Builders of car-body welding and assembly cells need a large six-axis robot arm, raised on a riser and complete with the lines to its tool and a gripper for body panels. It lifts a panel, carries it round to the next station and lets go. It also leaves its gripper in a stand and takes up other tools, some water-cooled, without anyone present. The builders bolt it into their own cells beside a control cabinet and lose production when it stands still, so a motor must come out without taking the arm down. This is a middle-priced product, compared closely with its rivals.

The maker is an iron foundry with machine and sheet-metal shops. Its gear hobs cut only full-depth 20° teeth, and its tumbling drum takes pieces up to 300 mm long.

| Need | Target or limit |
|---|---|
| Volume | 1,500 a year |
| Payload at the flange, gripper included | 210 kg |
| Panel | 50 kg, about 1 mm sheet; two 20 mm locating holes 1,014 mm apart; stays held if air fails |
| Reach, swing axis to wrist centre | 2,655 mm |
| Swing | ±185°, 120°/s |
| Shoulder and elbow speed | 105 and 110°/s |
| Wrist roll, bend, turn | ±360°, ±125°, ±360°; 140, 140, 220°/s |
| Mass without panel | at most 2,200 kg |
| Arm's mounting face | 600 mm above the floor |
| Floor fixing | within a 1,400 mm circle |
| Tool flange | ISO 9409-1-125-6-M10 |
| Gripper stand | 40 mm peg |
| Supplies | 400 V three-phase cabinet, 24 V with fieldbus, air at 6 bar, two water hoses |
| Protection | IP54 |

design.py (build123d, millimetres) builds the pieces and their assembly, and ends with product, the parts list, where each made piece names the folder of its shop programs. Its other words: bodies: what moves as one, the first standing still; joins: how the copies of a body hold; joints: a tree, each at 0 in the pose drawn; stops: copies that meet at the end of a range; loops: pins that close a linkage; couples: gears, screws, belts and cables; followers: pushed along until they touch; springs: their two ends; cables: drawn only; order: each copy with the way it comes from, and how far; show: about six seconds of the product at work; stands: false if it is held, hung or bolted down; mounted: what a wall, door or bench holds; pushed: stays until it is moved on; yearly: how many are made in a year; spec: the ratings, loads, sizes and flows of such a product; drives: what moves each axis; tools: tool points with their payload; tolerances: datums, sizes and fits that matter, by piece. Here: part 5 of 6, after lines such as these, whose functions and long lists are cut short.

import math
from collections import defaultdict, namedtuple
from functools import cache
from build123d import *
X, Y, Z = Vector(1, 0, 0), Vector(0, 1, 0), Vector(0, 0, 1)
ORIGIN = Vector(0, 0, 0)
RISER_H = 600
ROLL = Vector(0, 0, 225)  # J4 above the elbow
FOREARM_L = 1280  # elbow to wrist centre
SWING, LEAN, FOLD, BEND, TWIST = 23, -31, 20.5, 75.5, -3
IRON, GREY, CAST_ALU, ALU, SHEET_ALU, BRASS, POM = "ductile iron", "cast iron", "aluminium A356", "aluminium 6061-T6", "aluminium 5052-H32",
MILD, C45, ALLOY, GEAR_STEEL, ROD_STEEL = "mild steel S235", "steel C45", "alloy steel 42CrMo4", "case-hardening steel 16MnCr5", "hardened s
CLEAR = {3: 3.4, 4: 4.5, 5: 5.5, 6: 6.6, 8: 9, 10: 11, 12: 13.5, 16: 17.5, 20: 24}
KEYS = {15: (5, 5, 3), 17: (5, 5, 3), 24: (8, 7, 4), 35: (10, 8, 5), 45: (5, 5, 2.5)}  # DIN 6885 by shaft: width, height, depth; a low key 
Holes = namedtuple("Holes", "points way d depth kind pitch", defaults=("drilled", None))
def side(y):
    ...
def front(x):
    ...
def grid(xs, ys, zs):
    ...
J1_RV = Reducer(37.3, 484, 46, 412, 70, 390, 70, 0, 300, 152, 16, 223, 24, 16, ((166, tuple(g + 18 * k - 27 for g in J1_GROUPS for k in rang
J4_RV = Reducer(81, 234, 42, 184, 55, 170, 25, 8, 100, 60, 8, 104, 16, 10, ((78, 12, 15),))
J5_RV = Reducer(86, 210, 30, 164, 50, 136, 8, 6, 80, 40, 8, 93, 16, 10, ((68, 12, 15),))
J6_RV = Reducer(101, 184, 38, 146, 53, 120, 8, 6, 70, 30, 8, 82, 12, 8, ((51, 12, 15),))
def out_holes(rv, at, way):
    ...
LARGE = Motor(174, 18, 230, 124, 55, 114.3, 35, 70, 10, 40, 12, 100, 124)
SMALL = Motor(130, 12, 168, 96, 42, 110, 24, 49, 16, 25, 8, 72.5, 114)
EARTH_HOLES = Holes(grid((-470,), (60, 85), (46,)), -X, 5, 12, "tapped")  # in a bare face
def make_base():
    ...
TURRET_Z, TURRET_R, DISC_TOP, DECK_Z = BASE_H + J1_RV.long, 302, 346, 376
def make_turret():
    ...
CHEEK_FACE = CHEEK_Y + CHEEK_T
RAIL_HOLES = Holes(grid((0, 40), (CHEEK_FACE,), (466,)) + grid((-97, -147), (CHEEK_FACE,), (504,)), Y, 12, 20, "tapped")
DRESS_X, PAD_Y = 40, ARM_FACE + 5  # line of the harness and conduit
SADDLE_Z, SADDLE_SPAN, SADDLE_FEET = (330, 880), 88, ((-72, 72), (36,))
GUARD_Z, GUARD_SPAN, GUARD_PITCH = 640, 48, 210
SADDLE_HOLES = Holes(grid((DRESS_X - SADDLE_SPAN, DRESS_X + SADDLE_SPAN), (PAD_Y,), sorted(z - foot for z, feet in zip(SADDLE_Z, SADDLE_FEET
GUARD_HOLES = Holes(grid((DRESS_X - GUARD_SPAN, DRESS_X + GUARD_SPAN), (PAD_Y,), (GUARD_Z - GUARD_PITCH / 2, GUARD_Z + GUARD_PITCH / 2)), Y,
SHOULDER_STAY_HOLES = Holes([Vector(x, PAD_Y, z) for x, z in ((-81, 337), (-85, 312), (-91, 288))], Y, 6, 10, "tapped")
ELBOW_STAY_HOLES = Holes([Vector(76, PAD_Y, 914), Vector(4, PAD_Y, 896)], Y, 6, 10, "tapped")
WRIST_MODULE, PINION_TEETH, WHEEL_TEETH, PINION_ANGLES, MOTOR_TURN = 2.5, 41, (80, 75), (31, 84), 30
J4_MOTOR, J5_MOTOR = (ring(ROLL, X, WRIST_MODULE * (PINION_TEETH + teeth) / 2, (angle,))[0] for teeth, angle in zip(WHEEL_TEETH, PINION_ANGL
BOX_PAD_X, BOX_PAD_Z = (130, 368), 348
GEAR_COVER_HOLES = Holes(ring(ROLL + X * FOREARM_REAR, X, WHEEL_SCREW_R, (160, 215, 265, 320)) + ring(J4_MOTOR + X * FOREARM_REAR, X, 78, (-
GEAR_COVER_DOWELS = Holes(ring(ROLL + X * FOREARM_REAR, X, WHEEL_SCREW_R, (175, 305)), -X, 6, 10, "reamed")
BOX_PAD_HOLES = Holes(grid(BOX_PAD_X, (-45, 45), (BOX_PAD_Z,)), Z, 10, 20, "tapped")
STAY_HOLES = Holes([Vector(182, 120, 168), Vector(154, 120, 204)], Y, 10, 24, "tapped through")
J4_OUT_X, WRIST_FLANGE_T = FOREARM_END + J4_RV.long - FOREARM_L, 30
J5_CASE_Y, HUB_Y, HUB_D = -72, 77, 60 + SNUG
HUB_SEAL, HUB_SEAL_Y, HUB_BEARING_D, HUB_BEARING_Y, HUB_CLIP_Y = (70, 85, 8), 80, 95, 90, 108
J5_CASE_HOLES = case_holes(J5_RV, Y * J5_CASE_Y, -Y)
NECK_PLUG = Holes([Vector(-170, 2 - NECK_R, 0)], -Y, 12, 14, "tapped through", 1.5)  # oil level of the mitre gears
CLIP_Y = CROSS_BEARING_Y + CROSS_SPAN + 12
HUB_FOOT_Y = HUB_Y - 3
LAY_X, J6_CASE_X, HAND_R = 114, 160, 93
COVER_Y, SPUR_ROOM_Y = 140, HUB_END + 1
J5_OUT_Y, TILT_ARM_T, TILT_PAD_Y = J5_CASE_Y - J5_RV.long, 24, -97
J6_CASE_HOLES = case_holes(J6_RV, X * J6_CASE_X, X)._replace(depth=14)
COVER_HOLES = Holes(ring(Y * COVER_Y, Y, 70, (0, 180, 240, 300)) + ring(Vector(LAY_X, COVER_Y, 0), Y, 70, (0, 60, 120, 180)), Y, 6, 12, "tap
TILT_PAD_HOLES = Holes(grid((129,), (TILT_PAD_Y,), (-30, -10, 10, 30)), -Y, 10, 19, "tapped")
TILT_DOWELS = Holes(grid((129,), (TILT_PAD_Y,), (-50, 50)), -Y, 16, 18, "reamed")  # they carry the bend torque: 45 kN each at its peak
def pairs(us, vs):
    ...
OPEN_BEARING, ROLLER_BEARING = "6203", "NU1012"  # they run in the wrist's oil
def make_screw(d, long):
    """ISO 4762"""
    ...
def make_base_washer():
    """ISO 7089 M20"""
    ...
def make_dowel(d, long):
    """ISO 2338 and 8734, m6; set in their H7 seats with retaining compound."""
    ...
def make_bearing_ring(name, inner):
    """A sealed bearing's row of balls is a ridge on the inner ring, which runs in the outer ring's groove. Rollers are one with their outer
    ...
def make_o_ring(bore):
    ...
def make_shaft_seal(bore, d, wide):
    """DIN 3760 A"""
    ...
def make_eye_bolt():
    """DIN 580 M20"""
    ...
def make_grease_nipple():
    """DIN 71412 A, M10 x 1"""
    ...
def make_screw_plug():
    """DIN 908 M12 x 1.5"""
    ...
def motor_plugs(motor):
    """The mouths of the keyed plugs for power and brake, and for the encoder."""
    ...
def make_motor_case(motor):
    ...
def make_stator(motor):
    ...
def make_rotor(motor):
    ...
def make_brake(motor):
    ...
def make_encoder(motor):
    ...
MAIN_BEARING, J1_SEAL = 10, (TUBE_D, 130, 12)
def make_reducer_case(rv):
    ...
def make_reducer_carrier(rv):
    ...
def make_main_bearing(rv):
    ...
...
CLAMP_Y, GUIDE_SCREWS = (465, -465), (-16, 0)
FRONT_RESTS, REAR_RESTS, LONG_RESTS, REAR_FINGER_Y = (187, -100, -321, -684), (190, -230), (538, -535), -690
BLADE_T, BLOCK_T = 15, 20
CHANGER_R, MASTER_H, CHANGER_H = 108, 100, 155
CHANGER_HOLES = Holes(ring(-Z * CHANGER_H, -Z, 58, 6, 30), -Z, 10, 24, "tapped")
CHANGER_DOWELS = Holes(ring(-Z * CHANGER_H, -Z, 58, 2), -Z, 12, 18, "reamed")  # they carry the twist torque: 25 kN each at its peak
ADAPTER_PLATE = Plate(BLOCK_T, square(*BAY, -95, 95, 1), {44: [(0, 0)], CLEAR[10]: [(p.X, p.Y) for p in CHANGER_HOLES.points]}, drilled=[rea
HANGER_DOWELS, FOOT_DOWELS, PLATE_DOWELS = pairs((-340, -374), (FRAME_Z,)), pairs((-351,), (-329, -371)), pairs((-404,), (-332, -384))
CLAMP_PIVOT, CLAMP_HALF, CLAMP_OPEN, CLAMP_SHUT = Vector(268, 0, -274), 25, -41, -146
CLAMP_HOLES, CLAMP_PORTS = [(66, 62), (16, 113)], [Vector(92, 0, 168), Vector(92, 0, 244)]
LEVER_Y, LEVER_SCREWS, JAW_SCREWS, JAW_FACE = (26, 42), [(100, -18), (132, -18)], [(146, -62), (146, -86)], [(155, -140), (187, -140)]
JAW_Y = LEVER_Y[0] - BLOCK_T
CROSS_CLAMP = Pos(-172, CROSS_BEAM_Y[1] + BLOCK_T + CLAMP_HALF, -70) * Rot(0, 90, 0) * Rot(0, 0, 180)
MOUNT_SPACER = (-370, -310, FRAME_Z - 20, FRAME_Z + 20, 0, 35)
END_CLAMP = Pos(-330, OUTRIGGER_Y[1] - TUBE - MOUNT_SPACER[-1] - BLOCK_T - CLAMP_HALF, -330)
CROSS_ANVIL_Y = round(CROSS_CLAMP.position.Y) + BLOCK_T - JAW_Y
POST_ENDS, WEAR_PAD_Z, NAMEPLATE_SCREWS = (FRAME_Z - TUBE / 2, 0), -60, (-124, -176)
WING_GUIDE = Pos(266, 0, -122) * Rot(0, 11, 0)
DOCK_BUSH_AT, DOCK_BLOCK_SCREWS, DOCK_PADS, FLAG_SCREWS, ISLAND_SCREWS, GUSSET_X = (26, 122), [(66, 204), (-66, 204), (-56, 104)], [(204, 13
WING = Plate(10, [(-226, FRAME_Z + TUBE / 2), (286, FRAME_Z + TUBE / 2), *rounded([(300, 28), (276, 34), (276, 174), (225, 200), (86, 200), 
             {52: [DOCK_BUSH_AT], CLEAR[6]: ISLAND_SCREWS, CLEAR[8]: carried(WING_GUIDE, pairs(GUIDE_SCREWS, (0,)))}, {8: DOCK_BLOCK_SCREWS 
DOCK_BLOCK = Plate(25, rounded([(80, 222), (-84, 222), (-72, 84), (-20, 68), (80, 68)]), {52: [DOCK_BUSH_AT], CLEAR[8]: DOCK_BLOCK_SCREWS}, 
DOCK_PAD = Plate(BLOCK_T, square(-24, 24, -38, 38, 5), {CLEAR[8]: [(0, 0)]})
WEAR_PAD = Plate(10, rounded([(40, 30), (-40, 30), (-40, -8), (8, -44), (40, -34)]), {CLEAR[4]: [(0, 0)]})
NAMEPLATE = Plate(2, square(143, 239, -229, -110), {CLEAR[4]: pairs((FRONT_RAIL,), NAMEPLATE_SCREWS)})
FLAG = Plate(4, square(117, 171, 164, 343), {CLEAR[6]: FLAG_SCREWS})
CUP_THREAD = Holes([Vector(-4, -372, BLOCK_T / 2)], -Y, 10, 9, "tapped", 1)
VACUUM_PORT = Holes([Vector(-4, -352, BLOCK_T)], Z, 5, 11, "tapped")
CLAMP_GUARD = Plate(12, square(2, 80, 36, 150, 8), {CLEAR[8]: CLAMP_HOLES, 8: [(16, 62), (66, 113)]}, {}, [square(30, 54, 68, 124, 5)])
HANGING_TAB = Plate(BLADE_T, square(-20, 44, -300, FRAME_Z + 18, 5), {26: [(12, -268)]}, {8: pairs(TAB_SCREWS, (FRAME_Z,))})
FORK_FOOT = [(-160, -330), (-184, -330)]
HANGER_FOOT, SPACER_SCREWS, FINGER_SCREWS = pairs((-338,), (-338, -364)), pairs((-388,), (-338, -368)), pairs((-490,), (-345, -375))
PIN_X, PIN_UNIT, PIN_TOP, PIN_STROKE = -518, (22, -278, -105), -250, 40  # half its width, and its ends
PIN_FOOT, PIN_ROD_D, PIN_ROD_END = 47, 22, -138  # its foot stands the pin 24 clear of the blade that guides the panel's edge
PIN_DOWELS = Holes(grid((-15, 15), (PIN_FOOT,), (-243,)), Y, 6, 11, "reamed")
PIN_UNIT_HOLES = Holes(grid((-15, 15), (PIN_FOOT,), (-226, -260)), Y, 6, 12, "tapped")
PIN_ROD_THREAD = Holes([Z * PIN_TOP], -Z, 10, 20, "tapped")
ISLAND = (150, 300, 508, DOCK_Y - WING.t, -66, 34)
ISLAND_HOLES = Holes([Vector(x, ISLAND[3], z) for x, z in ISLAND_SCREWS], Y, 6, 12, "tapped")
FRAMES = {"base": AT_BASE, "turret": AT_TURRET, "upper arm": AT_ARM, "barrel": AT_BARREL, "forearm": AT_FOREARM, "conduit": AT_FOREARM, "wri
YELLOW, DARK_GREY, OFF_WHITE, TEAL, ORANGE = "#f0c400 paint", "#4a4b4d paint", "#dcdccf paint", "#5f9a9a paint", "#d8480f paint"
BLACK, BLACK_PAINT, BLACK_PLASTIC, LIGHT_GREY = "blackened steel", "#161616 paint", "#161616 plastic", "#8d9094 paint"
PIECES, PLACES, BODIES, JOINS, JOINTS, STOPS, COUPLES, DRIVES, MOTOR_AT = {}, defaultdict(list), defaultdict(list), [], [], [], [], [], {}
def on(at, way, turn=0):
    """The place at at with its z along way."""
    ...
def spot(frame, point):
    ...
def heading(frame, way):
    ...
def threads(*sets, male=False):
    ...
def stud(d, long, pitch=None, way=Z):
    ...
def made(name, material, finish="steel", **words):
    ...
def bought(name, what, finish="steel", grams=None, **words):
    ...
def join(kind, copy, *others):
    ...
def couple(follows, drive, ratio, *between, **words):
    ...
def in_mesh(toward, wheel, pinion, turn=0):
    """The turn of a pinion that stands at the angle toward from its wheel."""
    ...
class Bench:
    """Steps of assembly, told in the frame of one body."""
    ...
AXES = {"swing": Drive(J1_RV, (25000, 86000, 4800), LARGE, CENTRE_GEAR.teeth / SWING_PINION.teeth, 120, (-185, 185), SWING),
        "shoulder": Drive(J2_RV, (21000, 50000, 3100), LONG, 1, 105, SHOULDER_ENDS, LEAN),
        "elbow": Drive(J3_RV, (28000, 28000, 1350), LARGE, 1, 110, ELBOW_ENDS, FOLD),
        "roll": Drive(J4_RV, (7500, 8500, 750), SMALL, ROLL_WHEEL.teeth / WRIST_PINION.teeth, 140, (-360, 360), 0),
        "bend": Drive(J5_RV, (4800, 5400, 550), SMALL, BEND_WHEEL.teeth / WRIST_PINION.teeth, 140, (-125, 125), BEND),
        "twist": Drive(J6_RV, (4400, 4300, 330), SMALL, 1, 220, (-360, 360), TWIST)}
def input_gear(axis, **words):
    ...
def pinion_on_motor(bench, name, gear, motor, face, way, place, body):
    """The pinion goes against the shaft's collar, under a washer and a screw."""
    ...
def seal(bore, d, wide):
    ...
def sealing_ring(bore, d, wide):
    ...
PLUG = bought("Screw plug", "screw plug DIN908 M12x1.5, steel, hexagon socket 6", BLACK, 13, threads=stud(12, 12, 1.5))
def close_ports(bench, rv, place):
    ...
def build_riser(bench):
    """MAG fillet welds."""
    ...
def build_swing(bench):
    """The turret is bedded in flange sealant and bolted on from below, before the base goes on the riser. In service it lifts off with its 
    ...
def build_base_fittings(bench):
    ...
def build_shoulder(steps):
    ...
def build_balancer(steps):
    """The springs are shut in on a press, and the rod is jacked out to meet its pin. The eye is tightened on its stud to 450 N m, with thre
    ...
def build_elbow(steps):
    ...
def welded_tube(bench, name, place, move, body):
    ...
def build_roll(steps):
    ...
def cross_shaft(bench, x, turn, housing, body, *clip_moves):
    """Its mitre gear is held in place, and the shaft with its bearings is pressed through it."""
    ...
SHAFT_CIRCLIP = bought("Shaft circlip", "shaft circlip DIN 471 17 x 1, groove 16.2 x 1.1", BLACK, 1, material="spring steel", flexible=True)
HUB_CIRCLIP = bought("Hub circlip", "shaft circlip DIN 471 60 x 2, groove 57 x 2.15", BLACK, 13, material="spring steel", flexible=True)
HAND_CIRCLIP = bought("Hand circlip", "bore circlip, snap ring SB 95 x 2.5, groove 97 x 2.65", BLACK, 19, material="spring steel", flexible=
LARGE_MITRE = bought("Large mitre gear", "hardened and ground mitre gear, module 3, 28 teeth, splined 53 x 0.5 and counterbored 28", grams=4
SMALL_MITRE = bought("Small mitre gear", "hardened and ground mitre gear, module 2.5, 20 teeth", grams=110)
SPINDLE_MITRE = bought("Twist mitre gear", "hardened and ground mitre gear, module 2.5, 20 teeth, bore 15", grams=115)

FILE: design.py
def build_wrist(steps):
    """Its three shafts are concentric, so the bend motor also turns with roll, and the twist motor with roll and bend. Glue is retaining compound.
    The bend tube and the twist shaft slide on splines in wheel and coupling, so the wrist draws out once its flange screws are undone. Gears and reducers run in gear oil, ISO VG 150.
    A fitting sleeve covers each spline or keyway while it passes the lip of a seal."""
    wrist, forearm, core = Bench("wrist"), Bench("forearm", steps=steps), Bench("wrist")
    casting = wrist.fit(made("Wrist body", IRON, YELLOW))
    cartridge = join("press", core.fit(made("Cartridge", C45), on(X * CARTRIDGE_X, X)), casting)
    join("press", core.fit(seal(*CARTRIDGE_SEAL), on(X * (CARTRIDGE_X + CARTRIDGE_SEAL_Z), X), X * 30), cartridge)
    rings = [core.bearing("6006", on(X * x, X), way * 30, "bend tube") for x, way in ((CARTRIDGE_X, -X), (CARTRIDGE_X + CARTRIDGE_L - 13, X))]
    tail, tube = welded_tube(core, "Bend tube", on(X * (BEND_TUBE.start - FOREARM_L), X), -X * 250, "bend tube")
    join("press", tube, *[inner for inner, _ in rings])
    join("press", cartridge, *[outer for _, outer in rings])
    spindle = Bench("wrist")
    shaft = spindle.fit(made("Twist shaft", ALLOY), on(X * (TWIST_SHAFT.start - FOREARM_L), X), body="twist rotor")
    for x in STEADY_X[::-1]:
        join("glue", spindle.bearing("6702", on(X * (x - FOREARM_L), X), X * (TWIST_SHAFT.start - x - 10), "twist rotor", "bend tube")[0], shaft)
    core.take("twist shaft", spindle, X * 1450)
    for length, end, way in ((tail, BEND_TUBE.start, -X), (tube, BEND_TUBE.end, X)):
        join("press", core.fit(sealing_ring(*BEND_TUBE_SEAL), on(X * (end - FOREARM_L) - way * MOUTH_L, way), way * 45, body="bend tube"), length)
    wrist.take("cartridge", core, -X * 270)
    bend_driver = join("glue", wrist.fit(LARGE_MITRE, on(ORIGIN, -X), X * 50, -Y * 150, body="bend tube"), tube)
    inner, outer = wrist.bearing("6902", on(-X * BEND_BEVEL.seat, X), X * 30, "twist rotor", "bend tube", [-Y * 100])
    join("press", inner, shaft)
    join("glue", outer, bend_driver)
    wrist.fit(made("Thrust ring", C45), on(-X * TWIST_BEVEL.back, -X), X * 30, -Y * 100, body="twist rotor")
    wrist.key(TWIST_SHAFT.d, on(-X * key_middle(TWIST_BEVEL), X), SHORT_KEY, -Y * 100, body="twist rotor")
    twist_driver = join("press", wrist.fit(SPINDLE_MITRE, on(ORIGIN, -X), X * 25, -Y * 120, body="twist rotor"), shaft)
    cross_turn = 180 / TWIST_BEVEL.teeth
    lay_turn = in_mesh(90, CROSS_GEAR, CROSS_GEAR, cross_turn - BEND)
    cross_mitre = wrist.fit(SMALL_MITRE, on(ORIGIN, Y, cross_turn), X * 16, -Y * 120, body="cross shaft")
    cross, cross_place = cross_shaft(wrist, 0, cross_turn, casting, "cross shaft", -Y * 130)
    join("press", cross_mitre, cross)
    wrist.fit(PLUG, on(NECK_PLUG.points[0], -Y), -Y * 60)
    forearm.take("wrist body", wrist, X * 1250)

    wrist, hand = Bench("wrist", steps=steps), Bench("hand", steps=steps)
    wrist.screws_in_turn(out_holes(J4_RV, X * J4_OUT_X, X), WRIST_FLANGE_T)
    bend_mitre = bevel_reducer(wrist, "bend", BEND_BEVEL, LARGE_MITRE, ORIGIN, -Y, -J5_CASE_Y, 180 / BEND_BEVEL.teeth, "hand", -BEND)
    wrist.screws(J5_CASE_HOLES, J5_RV.flange_t)

    head = Bench("hand")
    housing = head.fit(made("Tilting housing", IRON, YELLOW))
    lay_mitre = head.fit(SMALL_MITRE, on(X * LAY_X, Y, lay_turn), -Y * 4, X * 80, body="lay shaft")
    lay, lay_place = cross_shaft(head, LAY_X, lay_turn, housing, "lay shaft", -Y * 4, X * 80)
    join("press", lay_mitre, lay)
    twist_mitre = bevel_reducer(head, "twist", TWIST_BEVEL, SMALL_MITRE, X * LAY_X, X, J6_CASE_X - LAY_X, cross_turn - lay_turn, "tool", TWIST)
    head.screws(J6_CASE_HOLES, J6_RV.flange_t)
    hand.take("tilting housing", head, Y * 250)
    join("glue", wrist.fit(made("Seal sleeve", GEAR_STEEL), on(Y * HUB_FOOT_Y, Y), Y * 80), casting)
    join("press", hand.fit(seal(*HUB_SEAL), on(Y * HUB_SEAL_Y, Y), Y * 70), housing)
    inner, outer = hand.bearing(ROLLER_BEARING, on(Y * HUB_BEARING_Y, Y), Y * 60, "wrist")
    join("press", inner, casting)
    join("press", outer, housing)
    join("snap", wrist.fit(HUB_CIRCLIP, on(Y * HUB_CLIP_Y, Y), Y * 40), casting)
    join("snap", hand.fit(HAND_CIRCLIP, on(Y * HUB_CLIP_Y, Y), Y * 40), housing)
    spurs = []
    for spindle, place, body in ((cross, cross_place, "cross shaft"), (lay, lay_place, "lay shaft")):
        spurs.append(join("press", hand.fit(made("Cross gear", GEAR_STEEL), (Rot(0, -BEND, 0) if spindle == cross else Pos()) * place * Pos(0, 0, CROSS_GEAR_Y), Y * 40, body=body), spindle))
        join("snap", hand.fit(SHAFT_CIRCLIP, place * Pos(0, 0, CROSS_CLIPS[1]), Y * 20, body=body), spindle)
    outside = COVER_Y + GASKET_FITTED + COVER_T
    hand.fit(made("Cover gasket", "rubber NBR", "black rubber"), side(COVER_Y + COVER_GASKET.t).location, Y * 20)
    hand.fit(made("Wrist cover", SHEET_ALU, YELLOW), side(outside).location, Y * 20)
    hand.screws(COVER_HOLES, outside - COVER_Y)
    hand.several(PLUG, [on(Vector(p.X, outside, p.Y), Y) for p in COVER_PLUGS.points], Y * 20)
    hand.dowels(TILT_DOWELS, 35, housing, hard=True)
    hand.fit(made("Tilt arm", IRON, YELLOW), Pos(), -Y * 50)
    hand.screws(out_holes(J5_RV, Y * J5_OUT_Y, -Y), TILT_ARM_T)
    hand.screws(TILT_PAD_HOLES, TILT_PAD_Y - J5_OUT_Y + TILT_ARM_T)

    wrist.axis("bend", "wrist", "hand", ORIGIN, Y)
    hand.axis("twist", "hand", "tool", X * J6_CASE_X, X)
    wrist.joint("bend input", "wrist", Y * J5_CASE_Y, Y)
    wrist.joint("bend tube", "wrist", X * CARTRIDGE_X, X)
    hand.joint("twist input", "hand", X * J6_CASE_X, X)
    hand.joint("lay shaft", "hand", Vector(LAY_X, CLIP_Y, 0), Y)
    wrist.joint("cross shaft", "wrist", Y * CLIP_Y, Y)
    forearm.joint("twist rotor", "wrist", ROLL + X * COUPLING_X, X)
    couple("bend tube", "bend input", -1, bend_driver, bend_mitre)
    couple("lay shaft", "twist input", -1, lay_mitre, twist_mitre)
    couple("cross shaft", "lay shaft", -1, *spurs)  # the cross shaft also turns one to one with bend
    couple("twist rotor", "cross shaft", 1, twist_driver, cross_mitre)


def bevel_reducer(bench, axis, bevel, mitre, apex, way, face, turn, carrier_on, carrier_turn):
    """A wrist reducer with a mitre gear on its input."""
    unit, body, place = Bench(bench.body), f"{axis} input", on(apex, way, turn)
    parts = unit.put(unit.reducer(axis, on(apex + way * face, way), carrier_on, carrier_turn, unit.copy(input_gear(axis), place, body)))
    if bevel is not BEND_BEVEL:
        unit.key(bevel.bore, place * Pos(0, 0, key_middle(bevel)), SHORT_KEY, body=body)
    gear = join("glue", unit.fit(mitre, place, -way * 40, body=body), parts[-1])  # retaining compound
    unit.seal_carrier(AXES[axis].reducer, apex + way * face, way, carrier_on)
    close_ports(unit, AXES[axis].reducer, on(apex + way * face, way))
    bench.o_ring(AXES[axis].reducer.spigot_d + 16, apex + way * face, way)
    bench.take(f"{axis} reducer", unit, way * 70)
    return gear


def build_wrist_motors(steps, wheels):
    """The plate and the lantern are bedded in flange sealant. Each motor gets its pinion or coupling on the bench."""
    forearm = Bench("forearm", steps=steps)
    forearm.dowels(GEAR_COVER_DOWELS, 14, "Forearm-1")
    forearm.fit(made("Motor plate", CAST_ALU, YELLOW), Pos(), -X * 100)
    forearm.screws(GEAR_COVER_HOLES, PLATE_T)
    forearm.several(PLUG, [on(p, -X) for p in GEAR_CASE_PLUGS.points], -X * 30)
    for k, (axis, drive, wheel, centre) in enumerate((("roll", "roll input", ROLL_WHEEL, J4_MOTOR), ("bend", "bend tube", BEND_WHEEL, J5_MOTOR))):
        motor, face, turn = Bench("forearm"), centre + X * MOTOR_X, in_mesh(PINION_ANGLES[k], wheel, WRIST_PINION)
        motor.put(motor.motor(axis, face, -X, MOTOR_TURN - 90, -turn))
        place = on(centre + X * BEND_WHEEL_X, X, turn) * (Pos() if k else Pos(0, 0, WRIST_PINION.long) * Rot(180, 0, 0))
        pinion = pinion_on_motor(motor, "Wrist pinion", WRIST_PINION, SMALL, face, -X, place, f"{axis} rotor")
        forearm.o_ring(SMALL.ring_d, face, -X)
        forearm.take(f"{axis} motor", motor, -X * 100)
        forearm.screws(MOTOR_PLATE_HOLES[k], SMALL.flange_t)
        forearm.joint(f"{axis} rotor", "forearm", face, X)
        couple(f"{axis} rotor", drive, -AXES[axis].spur, pinion, wheels[k])  # the bend wheel is also carried round by roll
    motor, face = Bench("forearm"), ROLL + X * (MOTOR_X - LANTERN_L)
    forearm.fit(made("Lantern", CAST_ALU, YELLOW), on(ROLL + X * MOTOR_X, -X, MOTOR_TURN), -X * 240)
    motor.put(motor.motor("twist", face, -X, MOTOR_TURN + 180, 0))
    hub = Bench("forearm", on(ROLL + X * COUPLING_X, X), motor.steps)
    hub.fit(bought("Coupling", "sleeve coupling, keyed 24 / splined 27 x 0.5", BLACK, 700, threads=threads(COUPLING_SCREW)), Pos(), Z * 40, body="twist rotor")
    _, high, deep = KEYS[SMALL.shaft_d]
    hub.fit(bought("Set screw", "ISO4026 M6x8", BLACK), on(Vector(SMALL.shaft_d / 2 + high - deep + 8, 0, COUPLING_SOCKET / 2), X), X * 15, body="twist rotor")
    forearm.o_ring(SMALL.ring_d, face, -X)
    forearm.take("twist motor", motor, -X * 260)
    forearm.screws(MOTOR_PLATE_HOLES[2], SMALL.flange_t + LANTERN_L)


def build_dress(steps):
    turret, arm, forearm = (Bench(body, steps=steps) for body in ("turret", "upper arm", "forearm"))

    def run(bench, name, ends, way, thick):
        """Two clamps, and the conduit through them."""
        clamps = bench.several(bought("Conduit clamp", "split conduit clamp, size 70", BLACK_PLASTIC, 520, material="PA6"), [Plane(p, x_dir=Y, z_dir=way).location for p in ends], Y * 30)
        bench.screws(Holes([p + way * s - Y * CLAMP_FOOT for p in ends for s in CLAMP_SCREWS], Y, 6, thick, "tapped through"), CLAMP_EAR)
        span = (ends[1] - ends[0]).length + CLAMP_W
        join("clamp", bench.fit(conduit(name, span), on(ends[0] - way * (CLAMP_W / 2), way), way * (span + 20)), *clamps)

    def conduit(name, span):
        return bought(f"{name} conduit", f"corrugated conduit, size 70, {conduit_length(span)} long", BLACK_PLASTIC, round(0.6 * span), material="PA6")

    turret.fit(made("Conduit rail", MILD, YELLOW), side(CHEEK_FACE + CONDUIT_RAIL.t).location, Y * 30)
    turret.screws(RAIL_HOLES, CONDUIT_RAIL.t)
    run(turret, "Turret", grid(RAIL_CLAMPS[::-1], (CONDUIT_RAIL_Y,), (CONDUIT_Z,)), -X, CONDUIT_RAIL.t - 1)
    for name, stay, holes, straps in (("Shoulder stay", SHOULDER_STAY, SHOULDER_STAY_HOLES, SHOULDER_STRAPS), ("Elbow stay", ELBOW_STAY, ELBOW_STAY_HOLES, ELBOW_STRAPS)):
        arm.fit(made(name, MILD, YELLOW), side(PAD_Y + stay.t).location, Y * 50)
        arm.screws(holes, stay.t)
        arm.several(made("Harness strap", MILD, YELLOW), [on(Vector(x, PAD_Y + stay.t, z), Y, 90 + lean) for x, z, lean in straps], Y * 50)
        bolt(arm, stay.threads[6], PAD_Y + stay.t, Y, STRAP.t, 6, stay.t)
    for name, z in (("Lower saddle", SADDLE_Z[0]), ("Upper saddle", SADDLE_Z[1]), ("Harness guard", GUARD_Z)):
        arm.fit(made(name, MILD, YELLOW), Plane((DRESS_X, PAD_Y, z), x_dir=X, z_dir=Y).location, Y * 50)
    arm.screws(SADDLE_HOLES, SADDLE_T)
    arm.screws(GUARD_HOLES, GUARD_T)
    run(arm, "Arm", grid((DRESS_X,), (CONDUIT_ARM_Y,), ARM_CLAMPS), Z, SADDLE_T)
    forearm.fit(made("Elbow bracket", MILD, YELLOW), Pos(BOX_PAD_X[1], 0, BOX_PAD_Z), Z * 50)
    forearm.several(made("Cradle", MILD, BLACK_PAINT), [Pos(x, 0, z) * Rot(0, 0, 90) for x, z in zip(BOX_PAD_X, CRADLE_FOOT)], Z * 50)
    for k, z in enumerate(CRADLE_FOOT):
        forearm.screws(BOX_PAD_HOLES._replace(points=BOX_PAD_HOLES.points[2 * k:2 * k + 2]), z - BOX_PAD_Z + CRADLE_T)
    nose, what = Bench("forearm", on(NOSE_AT, NOSE_WAY), steps), f"conduit return box, size 70, stroke {PAY_OUT}, pull 75 to 200 N"
    box, slider, _ = forearm.put([forearm.copy(bought("Return box", what, BLACK_PLASTIC, 7500, material="PA6", threads=threads(*RETURN_BOX_HOLES))),
                                  nose.copy(bought("Return slider", what, BLACK_PLASTIC, 120, material="PA6"), body="conduit"),
                                  nose.copy(bought("Return spring", what, "zinc steel", 320, material="spring steel"))], Z * 80)
    for holes in RETURN_BOX_HOLES:
        forearm.screws(holes, CRADLE_T + 0.2)
    hose = join("snap", nose.fit(conduit("Forearm", FOREARM_RUN), Pos(0, 0, CONDUIT_START), Z * 440, body="conduit"), slider)
    protector = bought("Conduit protector", "split protector ring that clips on conduit, size 70", BLACK_PLASTIC, 150, material="PA6")
    join("snap", nose.fit(protector, Pos(0, 0, PROTECTOR_AT), Z * 470, body="conduit"), hose)
    nose.joint("conduit", "forearm", ORIGIN, Z, kind="slide", range=[0, PAY_OUT])
    STOPS.extend({"joint": "conduit", "at": end, "between": [slider, box]} for end in (0, PAY_OUT))
    bracket = Bench("forearm", Pos(BOX_PAD_X[1], 0, BOX_PAD_Z), steps)
    bracket.fit(bought("Conduit fitting", "flanged conduit fitting, size 70", BLACK_PLASTIC, 300, material="PA6"), on(FITTING_AT, -X), -X * 30)
    bracket.screws(FITTING_HOLES, 8)
    forearm.fit(made("Harness stay", MILD, YELLOW), side(STAY_HOLES.points[0].Y + STAY.t).location, Y * 15)
    forearm.screws(STAY_HOLES, STAY.t)


def blade(bench, name, finish, y, move, shift=ORIGIN, material=MILD, body=None):
    """A blade of the gripper, with its left face at y."""
    return bench.fit(made(name, material, finish), Pos(shift) * side(y).location, move, body=body)


def bolt(bench, points, y, way, grip, d=8, deep=BLADE_T, body=None):
    """Screws into threads that begin at y, in a face that looks along way."""
    bench.screws(Holes([Vector(u, y, v) for u, v in points], way, d, deep, "tapped through"), grip, body)


def bolt_to_beam(tool, points, beam, on_left):
    bolt(tool, pairs(points, (FRAME_Z,)), beam if on_left else beam - TUBE, -Y if on_left else Y, TUBE_WALL)
    tool.steps[-1]["travel"] += TUBE

def build_frame(tool):
    """MAG fillet welds. The dowel holes are reamed after them, in one fixture."""
    def weld(name, place, move, *others):
        return join("weld", tool.fit(made(name, MILD, YELLOW), place, move), *others)

    beam = tool.fit(made("Dock beam", MILD, YELLOW), on(Vector(DOCK_BEAM_ENDS[0], DOCK_Y - TUBE / 2, FRAME_Z), X))
    rails = [weld("Rail", on(Vector(x, RAIL_ENDS[0], FRAME_Z), Y), -Z * 60, beam) for x in (FRONT_RAIL, REAR_RAIL)]
    for y in CROSS_BEAM_Y:
        weld("Cross beam", on(Vector(BAY[0], y - TUBE / 2, FRAME_Z), X), -Z * 60, *rails)
    for y in OUTRIGGER_Y:
        weld("Outrigger", on(Vector(OUTRIGGER_ENDS[0], y - TUBE / 2, FRAME_Z), X), -Z * 60, rails[1])
    adapter = weld("Adapter plate", Pos(0, 0, -CHANGER_H - ADAPTER_PLATE.t), -Z * 60, *rails)
    wing = weld("Wing", side(DOCK_Y).location, Z * 30, beam)
    posts = [weld("Dock post", Pos(x, DOCK_Y + TUBE / 2, POST_ENDS[0]), Y * 30, wing, beam) for x in (FRONT_RAIL, REAR_RAIL)]
    weld("Dock lintel", on(Vector(BAY[0], DOCK_Y + TUBE / 2, POST_ENDS[1] - TUBE / 2), X), Y * 60, wing, *posts)
    for x in GUSSET_X:
        weld("Dock gusset", Pos(0, DOCK_Y, POST_ENDS[1]) * front(x).location, Y * 60, wing)
    tool.dowels(CHANGER_DOWELS._replace(way=Z), 30, adapter, hard=True)


def build_dock(tool):
    posts, back, block = DOCK_Y + TUBE, DOCK_Y - WING.t, DOCK_Y + DOCK_BLOCK.t
    blade(tool, "Dock block", BLACK, block, Y * 40)
    bolt(tool, DOCK_BLOCK_SCREWS, DOCK_Y, Y, DOCK_BLOCK.t, deep=WING.t)
    tool.fit(made("Dock bush", BRASS, "brass"), on(Vector(DOCK_BUSH_AT[0], block, DOCK_BUSH_AT[1]), Y), Y * 40)
    bolt(tool, DOCK_BLOCK.threads[6], block, Y, CAP_T, 6)
    for x, z in DOCK_PADS:
        blade(tool, "Dock pad", BLACK, DOCK_Y + DOCK_PAD.t, Y * 40, Vector(x, 0, z))
    bolt(tool, DOCK_PADS, DOCK_Y, Y, DOCK_PAD.t, deep=WING.t)
    for x, turn in ((FRONT_RAIL, 0), (REAR_RAIL, 180)):
        tool.fit(made("Wear pad", MILD, LIGHT_GREY), Pos(x, posts + WEAR_PAD.t / 2, WEAR_PAD_Z) * Rot(0, 0, turn) * side(WEAR_PAD.t / 2).location, Y * 20)
    bolt(tool, pairs((FRONT_RAIL, REAR_RAIL), (WEAR_PAD_Z,)), posts, Y, WEAR_PAD.t, 4, TUBE_WALL)
    blade(tool, "Nameplate", "aluminium", posts + NAMEPLATE.t, Y * 20, material=SHEET_ALU)
    bolt(tool, NAMEPLATE.holes[CLEAR[4]], posts, Y, NAMEPLATE.t, 4, TUBE_WALL)
    blade(tool, "Flag", BLACK, back, -Y * 20)
    bolt(tool, FLAG_SCREWS, back, -Y, FLAG.t, 6, WING.t)
    tool.fit(made("Guide bar", MILD, BLACK), WING_GUIDE * side(DOCK_Y + BLADE_T).location, Y * 20)
    bolt(tool, WING.holes[CLEAR[8]], DOCK_Y, -Y, WING.t)


VACUUM_AT = side(LONG_RESTS[1]).from_local_coords(VACUUM_PORT.points[0]) + X * FRONT_RAIL


def build_rests(tool):
    def straddle(name, rail, y, origin=0):
        blade(tool, name, BLACK, y, -Z * 60, X * (rail - origin))
        tool.screws(Holes([Vector(rail + TUBE / 2, y - BLOCK_T / 2, FRAME_Z)], -X, 8, 16, "tapped"), TUBE + 16, aside=[Z * 500] * (name == "Rest finger"))

    for rail, places in ((FRONT_RAIL, FRONT_RESTS), (REAR_RAIL, REAR_RESTS)):
        for y in places:
            straddle("Rest block", rail, y)
    for y in LONG_RESTS:
        straddle("Long rest", FRONT_RAIL, y)
    u, v, w = CUP_THREAD.points[0]
    tool.fit(bought("Suction cup", "bellows suction cup 40 mm, M10x1 male", "#1f63c6 plastic", 25, material="silicone", threads=stud(10, 7, 1, -Z)), Pos(FRONT_RAIL + u, LONG_RESTS[1] - w, v), -Z * 20)
    tool.fit(bought("Tube fitting", "push-in fitting M5 for 6 mm tube, with sealing ring", "chrome", 4, threads=stud(5, 4)), on(VACUUM_AT, -Y), -Y * 20)
    straddle("Rest finger", REAR_RAIL, REAR_FINGER_Y, FRONT_RAIL)
    straddle("Cross anvil", REAR_RAIL, CROSS_ANVIL_Y, REAR_RAIL)
    for y in CLAMP_Y:
        straddle("Rest finger", FRONT_RAIL, y + JAW_Y, FRONT_RAIL)
        straddle("Clamp mount", FRONT_RAIL, y - CLAMP_HALF, FRONT_RAIL)
    for x, beam, on_left in ((TAB_X[0], DOCK_Y, False), (TAB_X[1], CROSS_BEAM_Y[1], True)):
        y, ((u, v),) = beam + BLADE_T if on_left else beam - TUBE, HANGING_TAB.holes[26]
        tab = blade(tool, "Hanging tab", BLACK, y, -Z * 60, X * x)
        bolt_to_beam(tool, [x + s for s in TAB_SCREWS], beam, on_left)
        join("glue", tool.fit(bought("Tab bush", "headed bush DIN172 A 16 x 26", "brass", 45), on(Vector(x + u, y, v), Y), Y * 25), tab)  # retaining compound
    for beam in (DOCK_Y, CROSS_BEAM_Y[2]):
        blade(tool, "Guide bar", BLACK, beam + BLADE_T, -Z * 60, Vector(GUIDE_X, 0, FRAME_Z))
        bolt_to_beam(tool, [GUIDE_X + x for x in GUIDE_SCREWS], beam, True)
    blade(tool, "Fork bracket", TEAL, DOCK_Y + BLADE_T, -Z * 60)
    bolt_to_beam(tool, FORK_SCREWS, DOCK_Y, True)
    blade(tool, "Fork finger", BLACK, DOCK_Y, -Y * 20)
    bolt(tool, FORK_FOOT, DOCK_Y, Y, BLADE_T)
    for beam in OUTRIGGER_Y:
        blade(tool, "Sensor link", ORANGE, beam + BLADE_T, Y * 20, Vector(LINK_X, 0, FRAME_Z))
        bolt_to_beam(tool, [LINK_X], beam, True)
    tool.fit(made("Cross mount", MILD, BLACK), side(CROSS_BEAM_Y[1] + BLOCK_T).location, Y * 17, X * 60, Z * 100)
    bolt_to_beam(tool, CROSS_MOUNT_SCREWS, CROSS_BEAM_Y[1], True)


def build_station(tool, number, beam, out):
    """A locating pin on the end of a beam; out points away from the gripper's middle."""
    s, name = out.Y, f"pin {number}"
    outer, inner = (beam - TUBE / 2 + k * s * TUBE / 2 for k in (1, -1))
    outside, inside = max(outer, outer + s * BLADE_T), max(inner, inner - s * BLADE_T)

    def dowel(points, y, way, seat, long=30):
        tool.flush_dowels(Holes([Vector(u, y, v) + way * BLADE_T for u, v in points], way, 8, long), long, seat)

    hanger = blade(tool, "Hanger", TEAL, inside, -Z * 60)
    dowel(HANGER_DOWELS, inner, -out, hanger, 20)
    if s < 0:
        blade(tool, "Mount spacer", "aluminium", outer, out * 30, material=ALU)
        blade(tool, "End mount", BLACK, outer - MOUNT_SPACER[-1], out * 30)
        bolt(tool, pairs(HANGER_SCREWS, (FRAME_Z,)), inner, out, TUBE + MOUNT_SPACER[-1] + BLOCK_T)
    else:
        bolt_to_beam(tool, HANGER_SCREWS, beam, False)
    blade(tool, "Station spacer", "aluminium", beam, -Z * 120, material=ALU)
    dowel(FOOT_DOWELS, inner, -out, hanger)
    bolt(tool, HANGER_FOOT, inner, out, TUBE)
    plate = blade(tool, "Station plate", ORANGE, outside, -Z * 120)
    dowel(PLATE_DOWELS, outer, out, plate)
    if s > 0:
        blade(tool, "Nut block", BLACK, inside, -out * 30)
        blade(tool, "Finger", BLACK, outer, -out * 30)
    else:
        (u, v), (a, b) = SPACER_SCREWS[0], FINGER_SCREWS[0]
        blade(tool, "Finger", BLACK, inside, -out * 30, Vector(u - a, 0, v - b))
        blade(tool, "Plastic guide", "#0c8a52 plastic", outer + BLADE_T, -out * 30, material=POM)
    bolt(tool, FINGER_SCREWS, outer, out, BLADE_T)
    bolt(tool, SPACER_SCREWS, inner, out, TUBE + BLADE_T)
    unit, what = Bench("tool", Pos(PIN_X, outer - s * PIN_FOOT, 0) * Rot(0, 0, 90 - 90 * s), tool.steps), f"pneumatic pin cylinder, bore 32, stroke {PIN_STROKE}, with sensors"
    parts = unit.put([unit.copy(bought("Pin cylinder", what, "aluminium", 900, threads=threads(PIN_UNIT_HOLES))), unit.copy(bought("Pin rod", what, "chrome", 320, threads=threads(PIN_ROD_THREAD)), body=name)], -X * 60 * s)
    unit.flush_dowels(PIN_DOWELS._replace(points=[p + Y * BLADE_T for p in PIN_DOWELS.points]), 24, plate)
    unit.screws(PIN_UNIT_HOLES, BLADE_T)
    unit.fit(made("Locating pin" if s > 0 else "Short locating pin", ALLOY, BLACK), Pos(0, 0, PIN_TOP), -Z * 50, body=name)
    unit.joint(name, "tool", Z * PIN_UNIT[1], -Z, kind="slide", range=[0, PIN_STROKE])
    DRIVES.append({"joint": name, "by": parts, "rated": 400, "peak": 480, "speed": 200})


def build_clamp(tool, number, place, guard):
    """Its toggle locks when shut, and the jaw is set to the panel in the play of its holes."""
    name, what = f"clamp {number}", "pneumatic power clamp, cylinder 50, 120 N m, with sensors"
    clamp = Bench("tool", place)
    parts = clamp.put([clamp.copy(bought("Clamp body", what, "aluminium", 2300)), clamp.copy(bought("Clamp lever", what, BLACK, 850), Rot(0, -CLAMP_OPEN, 0), name)])
    lever = Bench("tool", place * Rot(0, -CLAMP_OPEN, 0), clamp.steps)
    blade(lever, "Jaw holder", ORANGE, LEVER_Y[0], X * 100, body=name)
    bolt(lever, LEVER_SCREWS, LEVER_Y[0], Y, LEVER_Y[1] - LEVER_Y[0], body=name)
    seat, way = (LEVER_Y[0], Y) if place is END_CLAMP else (JAW_Y, -Y)
    blade(lever, "Cross jaw" if place is CROSS_CLAMP else "Jaw", BLACK, max(seat, seat + way.Y * BLOCK_T), way * 30, body=name)
    bolt(lever, JAW_SCREWS, seat, way, BLOCK_T, body=name)
    out = Y if guard else -Y
    mount = Bench("tool", place, tool.steps)
    mount.take(name, clamp, *((out * 50, -Z * 300) if place is END_CLAMP else (X * 200,)))
    if guard:
        blade(mount, "Clamp guard", TEAL, CLAMP_HALF + CLAMP_GUARD.t, X * 100)
    bolt(mount, CLAMP_HOLES, -out.Y * CLAMP_HALF, out, 2 * CLAMP_HALF + CLAMP_GUARD.t * guard, deep=BLOCK_T - 1)
    mount.joint(name, "tool", ORIGIN, Y, range=[0, CLAMP_OPEN - CLAMP_SHUT])
    DRIVES.append({"joint": name, "by": parts, "rated": 120, "peak": 160, "speed": 150})


def build_gripper(steps):
    """Both dowels are pressed into the tool flange on the bench, so no press force passes the reducer's bearings."""
    flange, tool = Bench("tool", steps=steps), Bench("tool")
    face, press = (Bench("tool", on(Z * FLANGE_T, -Z), order) for order in (steps, None))
    disc = press.fit(made("Tool flange", C45, BLACK))
    press.dowels(FLANGE_DOWEL, 14, disc)
    press.dowels(TOOL_DOWEL, 20, disc)
    face.take("tool flange", press, Z * 20)
    face.screws(out_holes(J6_RV, ORIGIN, Z), FLANGE_T - FLANGE_SINK)
    changer = "automatic tool changer, 250 kg, ISO 9409-1-125-6-M10"
    flange.fit(bought("Changer master", changer, BLACK_PAINT, 12000), Pos(), -Z * 30)
    face.screws(TOOL_HOLES, 20)
    build_frame(tool)
    build_dock(tool)
    build_rests(tool)
    build_station(tool, 1, DOCK_Y, Y)
    build_station(tool, 2, OUTRIGGER_Y[1], -Y)
    for k, y in enumerate(CLAMP_Y):
        build_clamp(tool, k + 1, Pos(CLAMP_PIVOT + Y * y), True)
    build_clamp(tool, 3, CROSS_CLAMP, False)
    build_clamp(tool, 4, END_CLAMP, False)
    tool.fit(bought("Valve island", "valve island, six bistable 5/2 valves and a vacuum ejector, 24 V, with fieldbus inputs and silencers", "aluminium", 3200, threads=threads(ISLAND_HOLES)), Pos(), X * 200)
    tool.screws(ISLAND_HOLES, WING.t)
    tool.fit(bought("Changer tool side", changer, BLACK_PAINT, 6500, threads=threads(CHANGER_HOLES)), Pos(), Z * 40)
    tool.screws(CHANGER_HOLES, ADAPTER_PLATE.t)
    flange.take("gripper", tool, -Z * 60)


FLOOR = Bench("base")
build_riser(FLOOR)
build_swing(FLOOR)
build_base_fittings(FLOOR)
build_shoulder(FLOOR.steps)
build_balancer(FLOOR.steps)
build_elbow(FLOOR.steps)
WHEELS = build_roll(FLOOR.steps)
build_wrist(FLOOR.steps)
build_wrist_motors(FLOOR.steps, WHEELS)
build_dress(FLOOR.steps)
build_gripper(FLOOR.steps)


# Cables and hoses. A station is a body, a point, and the way that the cable runs there, if that is fixed
Station = namedtuple("Station", "body at way")
CABLES = []
SHEATH, SLEEVE, AIR_TUBE, SENSOR_LEAD = "black rubber", "#85878a plastic", "#1f63c6 plastic", "#e6c619 plastic"
RED_HOSE, GREEN_HOSE = "#c42618 plastic", "#1f9a3c plastic"
SLACK_R, SLACK_Z = 90, 65


def via(body, *points, place=Pos()):
    frame = FRAMES[body] * place
    return [Station(body, Vector(spot(frame, Vector(x, y, z))), Vector(heading(frame, way[0])) if way else None) for x, y, z, *way in points]


def aimed(path):
    """Where no way is fixed, the cable follows the circle through its neighbours."""
    pulls = [ORIGIN, *[(b.at - a.at) / (b.at - a.at).length ** 2 for a, b in zip(path, path[1:])], ORIGIN]
    return [s._replace(way=s.way or (pulls[k] + pulls[k + 1]).normalized()) for k, s in enumerate(path)]


def lane(path, u, v):
    """The path of one cable of a bundle, so far beside its middle."""
    across, stations = Vector(heading(FRAMES[path[0].body], X)), []
    for s, (_, _, way) in zip(path, aimed(path)):
        across = (across - way * across.dot(way)).normalized()
        stations.append(s._replace(at=s.at + across * u + way.cross(across) * v))
    return stations


def cable(d, finish, *parts):
    CABLES.append({"d": d, "finish": finish, "through": [[s.body, [round(v, 1) for v in s.at], [round(v, 4) for v in s.way]] for s in aimed(sum(parts, []))]})


def up_the_tube(x, y):
    """Round a loose coil in the base and up the hollow first axis. From the panel to the tube's seal 1.4 m are free, so the swing twists them by 130 degrees a metre"""
    r, z = SLACK_R, SLACK_Z - y
    coil = via("base", (-2.5 * r, 0.7 * r - x, z), (0, 2 * r - x, z, X), (2 * r - x, 0, z, -Y), (r, x - 2 * r, z, -X), (x, -r, z, Y), (x, y, SLACK_Z + r, Z))
    return coil + via("turret", (x, y, DECK_Z, Z))


def lay_harness():
    """Power and brake, and the encoder, for each motor. The sleeve is potted where it leaves the seal."""
    # It bows back under the balancer: 790 mm lie between the seal and the arm's first strap, and at the shoulder's forward end bends of three diameters take 740
    trunk = aimed(via("turret", (*SLEEVE_AT, DECK_Z, Z), (3, 40, 446), (-19, 90, 495), (-35, 160, 511), (-24, 231, 499), (22, 287, 484), (90, 315, 486), (156, 318, 517))
                  + via("upper arm", (-145, 314, -21), (-102, 317, 38), (-52, SLEEVE_Y, 150), (22, SLEEVE_Y, 265), (DRESS_X, SLEEVE_Y, 470, Z), (DRESS_X, SLEEVE_Y, 970, Z), (28, SLEEVE_Y, 1050, Vector(-1, 0, 5)), (-8, 358, 1215))
                  + via("forearm", (-195, 300, 370), (-115, 245, 450), (-5, 190, 440), (18, 110, 400), (-60, 62, 378), (-190, 60, 365, -X)))
    cable(SLEEVE_D, SLEEVE, trunk)
    lanes = {**TURRET_LANES, "elbow": ((-9, -7), (2, 0)), "roll": ((6, -12), (-6, 6)), "bend": ((13, 0), (-15, 5)), "twist": ((5, 12), (-7, 15))}
    tails = {"swing": ([(-60, -58, 640, Z), (-82, -112, 765)], [(-20, -55, 680, Z), (-45, -110, 795)]),
             "shoulder": ([(70, -45, 520), (115, -160, 645), (112, -332, 668, -Y), (160, -392, 670, X)], [(85, -35, 520), (140, -150, 625), (140, -372, 645, -Y), (190, -432, 660, X)]),
             "elbow": ([(-275, 95, 290), (-262, 100, 130), (-222, -110, 10, -Y), (-160, -190, 0, X)], [(-295, 95, 290), (-282, 100, 130), (-238, -130, 10, -Y), (-150, -235, 0, X)]),
             "roll": ([(-370, 10, 400), (-420, -85, 410, -Y)], [(-385, 15, 375), (-440, -70, 380, -Y)]),
             "bend": ([(-400, 15, 350), (-455, -150, 295)], [(-410, 20, 335), (-470, -130, 275)]),
             "twist": ([(-420, 60, 340), (-520, 0, 215)], [(-420, 45, 320), (-490, 0, 235)])}
    for k, (axis, drive) in enumerate(AXES.items()):
        body, place = MOTOR_AT[axis]
        for relief, mouth, (u, v), tail, plug in zip((POWER_RELIEF, ENCODER_RELIEF), (10, BOARD_PLUG_Z), lanes[axis], tails[axis], motor_plugs(drive.motor)):
            *at, d = relief.cables[k]
            start = via("base", (*at, -mouth, -Z), (*at, -PANEL.t - POST_H - RELIEF_T, -Z), place=AT_PANEL)
            run = up_the_tube(u, v) if body == "turret" else up_the_tube(SLEEVE_AT[0] + u, SLEEVE_AT[1] + v)[:-1] + lane(trunk, u, v)
            cable(d, SHEATH, start, run, via(body, *tail), via(body, (*plug, -Z), place=place))


def down_the_riser(y, d):
    return via("base", (-535, y, -135), (-520, y, -400, -Z), (-800, y, d / 2 - RISER_H, -X))


def lay_base_cables():
    (u, v), (a, b), (c, d) = BOARD_AT, BOARD_INLET, BOARD_CELLS
    cable(9, SHEATH, via("base", (*SOCKET_AT[1], -10, -Z), (-30, 10, -70), (u + a, v - b, -BOARD_PLUG_Z, Z), place=AT_PANEL))
    for finish, s in ((RED_HOSE, -1), (SHEATH, 1)):
        cable(1.6, finish, via("base", (BATTERY_AT[0] - 20, 18 * s, -BATTERY_DEEP, -Z), (68, 15 + 6 * s, -85), (u + c + s, v - d, -BOARD_PLUG_Z, Z), place=AT_PANEL))
    strap, lead = (via("base", (*(p + Vector(-EARTH_WASHER_T - 3, 0, LUG_L)), -Z)) for p in EARTH_HOLES.points)  # protective earth
    cable(5, GREEN_HOSE, via("base", (SOCKET_AT[0][0] + 12, 34, -10, -Z), (EARTH_AT[0], 20, -38), place=AT_PANEL), lead)
    cable(5, GREEN_HOSE, via("base", (EARTH_AT[0], EARTH_AT[1] + LUG_L, -PANEL.t - EARTH_WASHER_T - 3, Y), (-88, 8, -26), place=AT_PANEL), strap)
    for u, v in SOCKET_AT:
        cable(30, SHEATH, via("base", (*(HOOD_GLAND + Vector(u, v)), Z), place=AT_PANEL),
              via("base", (-742, -u, 42, -Z), (-650, -u, -48, Vector(6, 0, -1))), down_the_riser(-u, 30))
    cable(HOSE_D, AIR_TUBE, via("base", (*UNION_AT[0], 30, Z), place=AT_PANEL), via("base", (-630, 30, 10, -Z)), down_the_riser(32, HOSE_D))
    cable(16, SHEATH, via("base", (0, -JUNCTION_BOX[1] - 16, JUNCTION_LEG + JUNCTION_H - 30, -Y), place=Pos(JUNCTION_AT)),
          via("base", (-475, -95, 250), (-590, -100, 130, -Z), (-580, -100, -10)), down_the_riser(-100, 16))  # 24 V and fieldbus from the cell
    cable(16, SLEEVE, via("base", (-JUNCTION_BOX[0] - 16, 0, JUNCTION_LEG + JUNCTION_H - 30, -X), place=Pos(JUNCTION_AT)), via("base", (-622, 10, 170)), via("base", (*UNION_AT[1], 30, -Z), place=AT_PANEL))


def lay_dress_pack():
    def straight(body, start, way, span):
        return via(body, (*start, way), (*(start + way * conduit_length(span)), way))

    rail = straight("turret", Vector(RAIL_CLAMPS[0] - CLAMP_W / 2 - 6, CONDUIT_RAIL_Y, CONDUIT_Z), X, RAIL_CLAMPS[1] - RAIL_CLAMPS[0] + CLAMP_W)
    arm = straight("upper arm", Vector(DRESS_X, CONDUIT_ARM_Y, ARM_CLAMPS[0] - CLAMP_W / 2), Z, ARM_CLAMPS[1] - ARM_CLAMPS[0] + CLAMP_W)
    forearm = straight("conduit", NOSE_AT + NOSE_WAY * CONDUIT_START, NOSE_WAY, FOREARM_RUN)
    fitting = via("forearm", (-FITTING_L, 0, 0, X), (ELBOW_BRACKET.t, 0, 0, X), place=Pos(Vector(BOX_PAD_X[1], 0, BOX_PAD_Z) + FITTING_AT))
    loops = [rail[1:] + via("turret", (262, 455, 597), (318, 445, 715)) + arm[:1],
             arm[1:] + via("forearm", (-75, 408, 158), (-140, 365, 345), (-95, 330, 503), (50, 280, 540), (175, 210, 458)) + fitting[:1],
             forearm[1:] + via("conduit", (1300, 10, 400)) + via("tool", (235, 0, 200), (172, 0, -24, -Z))]
    for loop in loops:
        cable(CONDUIT_D, BLACK_PLASTIC, loop)  # one conduit with the ribbed straights
    # Paid out, 1.5 m of conduit run from the nose to the changer, and one turn round the wrist takes 1.3 m. As with any outside pack, the cell's program keeps roll and twist to that turn in all
    stored = via("forearm", (418, 135, 402), (450, 10, 404, -Y), (380, -80, 440), (270, -82, 490, -X), (-130, -82, 490, -X), (-195, -18, 490, Y), (-130, 45, 490, X), (30, 20, 520))
    cable(WRAP_D, BLACK_PLASTIC, fitting[1:] + aimed(fitting + stored)[2:5])  # a wrap guards the lines from the bracket to the box
    trunk = (via("turret", (-25, -8, DECK_Z, Z), (-65, 70, 452), (-190, 175, 412), (-330, 250, 398), (-428, 326, 390), (-466, 408, 450), (-410, 455, 545)) + rail[:1] + loops[0] + loops[1] + fitting[1:]
             + stored + forearm[:1] + loops[2])
    water = [[s._replace(way=s.way and -s.way) for s in down_the_riser(-u, HOSE_D)[::-1]] + via("base", (-604, -u, -10, Z)) + via("base", (u, v, 30, -Z), place=AT_PANEL) for u, v in GLAND_AT]
    for finish, feed, inlet, at, (u, v) in zip((RED_HOSE, GREEN_HOSE, AIR_TUBE, SHEATH), water + [[], []], GLAND_AT + UNION_AT, HOSES_AT, ((-9.5, 9.5), (9.5, 9.5), (9.5, -9.5), (-9.5, -9.5))):
        cable(HOSE_D, finish, feed, via("base", (*inlet, -20, -Z), place=AT_PANEL), up_the_tube(*at), lane(trunk, u, v)[1:])
    for middle, beside in zip(aimed(trunk)[4:6], lane(trunk, 1, 0)[4:6]):  # ties round the four lines
        sides = [(beside.at - middle.at).rotate(Axis(ORIGIN, middle.way), 90 * k) for k in range(5)]
        cable(TIE_D, BLACK_PLASTIC, [Station("turret", middle.at + out * (HOSE_D + TIE_D / 2 + 0.5) + along * s, along)
                                     for out in sides for along in [middle.way.cross(out)] for s in (-9.5, 9.5)][:-1])


def lay_gripper_lines():
    """Air, power and fieldbus from the changer to the valve island; from there two tubes and a sensor lead to each cylinder, and a tube to the cup."""
    x0, _, y0, _, z0, z1 = ISLAND
    ends = [[(240, 330, -125), (215, y0, -40, Y)], *[[(260 + s, 330, -80), (350 + s, 440, 70), (335 + s, 525 + s, 118), (288, 530 + s, z1, -Z)] for s in (0, 14)]]
    for k, (finish, end) in enumerate(zip((GREEN_HOSE, RED_HOSE, SHEATH), ends)):
        cable(12, finish, via("tool", (225, 16 - 16 * k, -117, X), (300 + 6 * k, 16 - 16 * k, -165, -Z), (250, 110, -200 - 13 * k), *end))
    under = [(100, 470, -95), (105, 335, -215, -Y), (105, -100, -215, -Y)]
    over = [*under, (115, -250, -165), (118, -400, -112, -Y)]
    clamp_ports = [(*p, -X) for p in (*CLAMP_PORTS, Vector(78, 0, 130))]
    pin_ports = [(-10, 0, PIN_UNIT[2] + 16, -Z), (10, 0, PIN_UNIT[2] + 16, -Z), (0, 13, PIN_UNIT[2], -Z)]
    users = [(Pos(CLAMP_PIVOT + Y * CLAMP_Y[0]), clamp_ports, [(105, 490, 30, -Y), (250, 450, 40), (400, 455, 25), (435, 465, -30)]),
             (Pos(PIN_X, DOCK_Y - PIN_FOOT, 0), pin_ports, [(0, 548, -50), (-287, 556, -115), (-420, 548, -72), (-480, 542, -32)]),
             (Pos(CLAMP_PIVOT + Y * CLAMP_Y[1]), clamp_ports, [*under, (105, -320, -218, -Y), (210, -392, -222, X), (390, -410, -195), (440, -445, -120)]),
             (CROSS_CLAMP, clamp_ports, [*under, (115, -235, -130), (100, -275, 40), (45, -310, 95)]),
             (END_CLAMP, clamp_ports, [*over, (0, -565, -100), (-125, -600, -105)]),
             (Pos(PIN_X, OUTRIGGER_Y[1] - TUBE + PIN_FOOT, 0), pin_ports, [*over, (0, -490, -112, -X), (-380, -484, -94), (-475, -474, -35)])]
    for row, (place, ports, points) in enumerate(users):
        for k, (port, d, finish) in enumerate(zip(ports, (8, 8, 5), (AIR_TUBE, AIR_TUBE, SENSOR_LEAD))):
            cable(d, finish, via("tool", (x0, y0 + 22 + 12 * k, z0 + 88 - 13 * row, -X)), lane(via("tool", *points), 8.5 * (1 - k), 8.5 * (3.5 - row) * (row > 1)), via("tool", port, place=place))
    cable(6, AIR_TUBE, via("tool", (x0, y0 + 12, z0 + 10, -X)), lane(via("tool", *over, (100, -570, -165, -Z)), 17, 0), via("tool", (150, -615, -310), (*(VACUUM_AT - Y * 16), Y)))


lay_harness()
lay_base_cables()
lay_dress_pack()
lay_gripper_lines()


def copies(name, piece):
    return [place * piece for place in PLACES[name]]


if __name__ == "__main__":
    assembly = Compound(children=[
        *copies("Floor ring", make_floor_ring()),  # Floor ring
        *copies("Riser shell", make_riser_shell()),  # Riser shell
        *copies("Riser gusset", make_riser_gusset()),  # Riser gusset
        *copies("Riser top", make_riser_top()),  # Riser top
        *copies("Dowel 16x60", make_dowel(16, 60)),  # Dowel 16x60
        *copies("Cable cleat", make_cable_cleat()),  # Cable cleat
        *copies("Screw M6x12", make_screw(6, 12)),  # Screw M6x12
        *copies("Base", make_base()),  # Base
        *copies("Stop pin", make_stop_pin()),  # Stop pin
        *copies("Stop block", make_stop_block()),  # Stop block
        *copies("Screw M20x65", make_screw(20, 65)),  # Screw M20x65
        *copies("Junction box", make_junction_box()),  # Junction box
        *copies("Screw M8x40", make_screw(8, 40)),  # Screw M8x40
        *copies("Junction lid", make_junction_lid()),  # Junction lid
        *copies("Screw M4x25", make_screw(4, 25)),  # Screw M4x25
        *copies("O-ring 406", make_o_ring(406)),  # O-ring 406
        *copies("Swing reducer input", make_swing_input()),  # Swing reducer input
        *copies("Swing reducer main bearing", make_main_bearing(J1_RV)),  # Swing reducer main bearing
        *copies("Swing reducer case", make_reducer_case(J1_RV)),  # Swing reducer case
        *copies("Swing reducer carrier", make_reducer_carrier(J1_RV)),  # Swing reducer carrier
        *copies("Screw M16x70", make_screw(16, 70)),  # Screw M16x70
        *copies("Centre gear", make_centre_gear()),  # Centre gear
        *copies("Screw M8x25", make_screw(8, 25)),  # Screw M8x25
        *copies("Turret", make_turret()),  # Turret
        *copies("Screw M16x160", make_screw(16, 160)),  # Screw M16x160
        *copies("Cable tube", make_cable_tube()),  # Cable tube
        *copies("Cable seal", make_cable_seal()),  # Cable seal
        *copies("Shaft seal 110", make_shaft_seal(*J1_SEAL)),  # Shaft seal 110
        *copies("Eye bolt", make_eye_bolt()),  # Eye bolt
        *copies("Screw plug", make_screw_plug()),  # Screw plug
        *copies("Base washer", make_base_washer()),  # Base washer
        *copies("Screw M20x70", make_screw(20, 70)),  # Screw M20x70
        *copies("Large motor case", make_motor_case(LARGE)),  # Large motor case
        *copies("Large motor stator", make_stator(LARGE)),  # Large motor stator
        *copies("Large motor brake", make_brake(LARGE)),  # Large motor brake
        *copies("Large motor encoder", make_encoder(LARGE)),  # Large motor encoder
        *copies("Large motor rotor", make_rotor(LARGE)),  # Large motor rotor
        *copies("Swing pinion", make_swing_pinion()),  # Swing pinion
        *copies("Bearing 6911 inner ring", make_bearing_ring("6911", inner=True)),  # Bearing 6911 inner ring
        *copies("Bearing 6911 outer ring", make_bearing_ring("6911", inner=False)),  # Bearing 6911 outer ring
        *copies("Screw M8x80", make_screw(8, 80)),  # Screw M8x80
        *copies("O-ring 124", make_o_ring(124)),  # O-ring 124
        *copies("Screw M12x35", make_screw(12, 35)),  # Screw M12x35
        *copies("Grease nipple", make_grease_nipple()),  # Grease nipple
        *copies("Connector panel", make_connector_panel()),  # Connector panel
        *copies("Panel socket", make_panel_socket()),  # Panel socket
        *copies("Screw M4x10", make_screw(4, 10)),  # Screw M4x10
        *copies("Bulkhead union", make_bulkhead_union()),  # Bulkhead union
        *copies("Bulkhead connector", make_bulkhead_union()),  # Bulkhead connector
        *copies("Lock nut", make_lock_nut()),  # Lock nut
        *copies("Hose gland", make_bulkhead_union(25, 30, HOSE_D)),  # Hose gland
        *copies("Gland nut", make_lock_nut(25, 30)),  # Gland nut
        *copies("Battery box", make_battery_box()),  # Battery box
        *copies("Cell", make_cell()),  # Cell
        *copies("Battery lid", make_battery_lid()),  # Battery lid
        *copies("Screw M4x12", make_screw(4, 12)),  # Screw M4x12
        *copies("Standoff", make_standoff()),  # Standoff
        *copies("Backup board", make_backup_board()),  # Backup board
        *copies("Screw M3x6", make_screw(3, 6)),  # Screw M3x6
        *copies("Earth washer", make_earth_washer()),  # Earth washer

        *copies("Earth lug", make_earth_lug()),  # Earth lug
        *copies("Screw M5x12", make_screw(5, 12)),  # Screw M5x12
        *copies("Screw M5x6", make_screw(5, 6)),  # Screw M5x6
        *copies("Clamp post", make_clamp_post()),  # Clamp post
        *copies("Power cable clamp", make_cable_clamp(POWER_RELIEF)),  # Power cable clamp
        *copies("Screw M4x20", make_screw(4, 20)),  # Screw M4x20
        *copies("Encoder cable clamp", make_cable_clamp(ENCODER_RELIEF)),  # Encoder cable clamp
        *copies("Panel gasket", make_panel_gasket()),  # Panel gasket
        *copies("Screw M6x16", make_screw(6, 16)),  # Screw M6x16
        *copies("Cable hood", make_cable_hood()),  # Cable hood
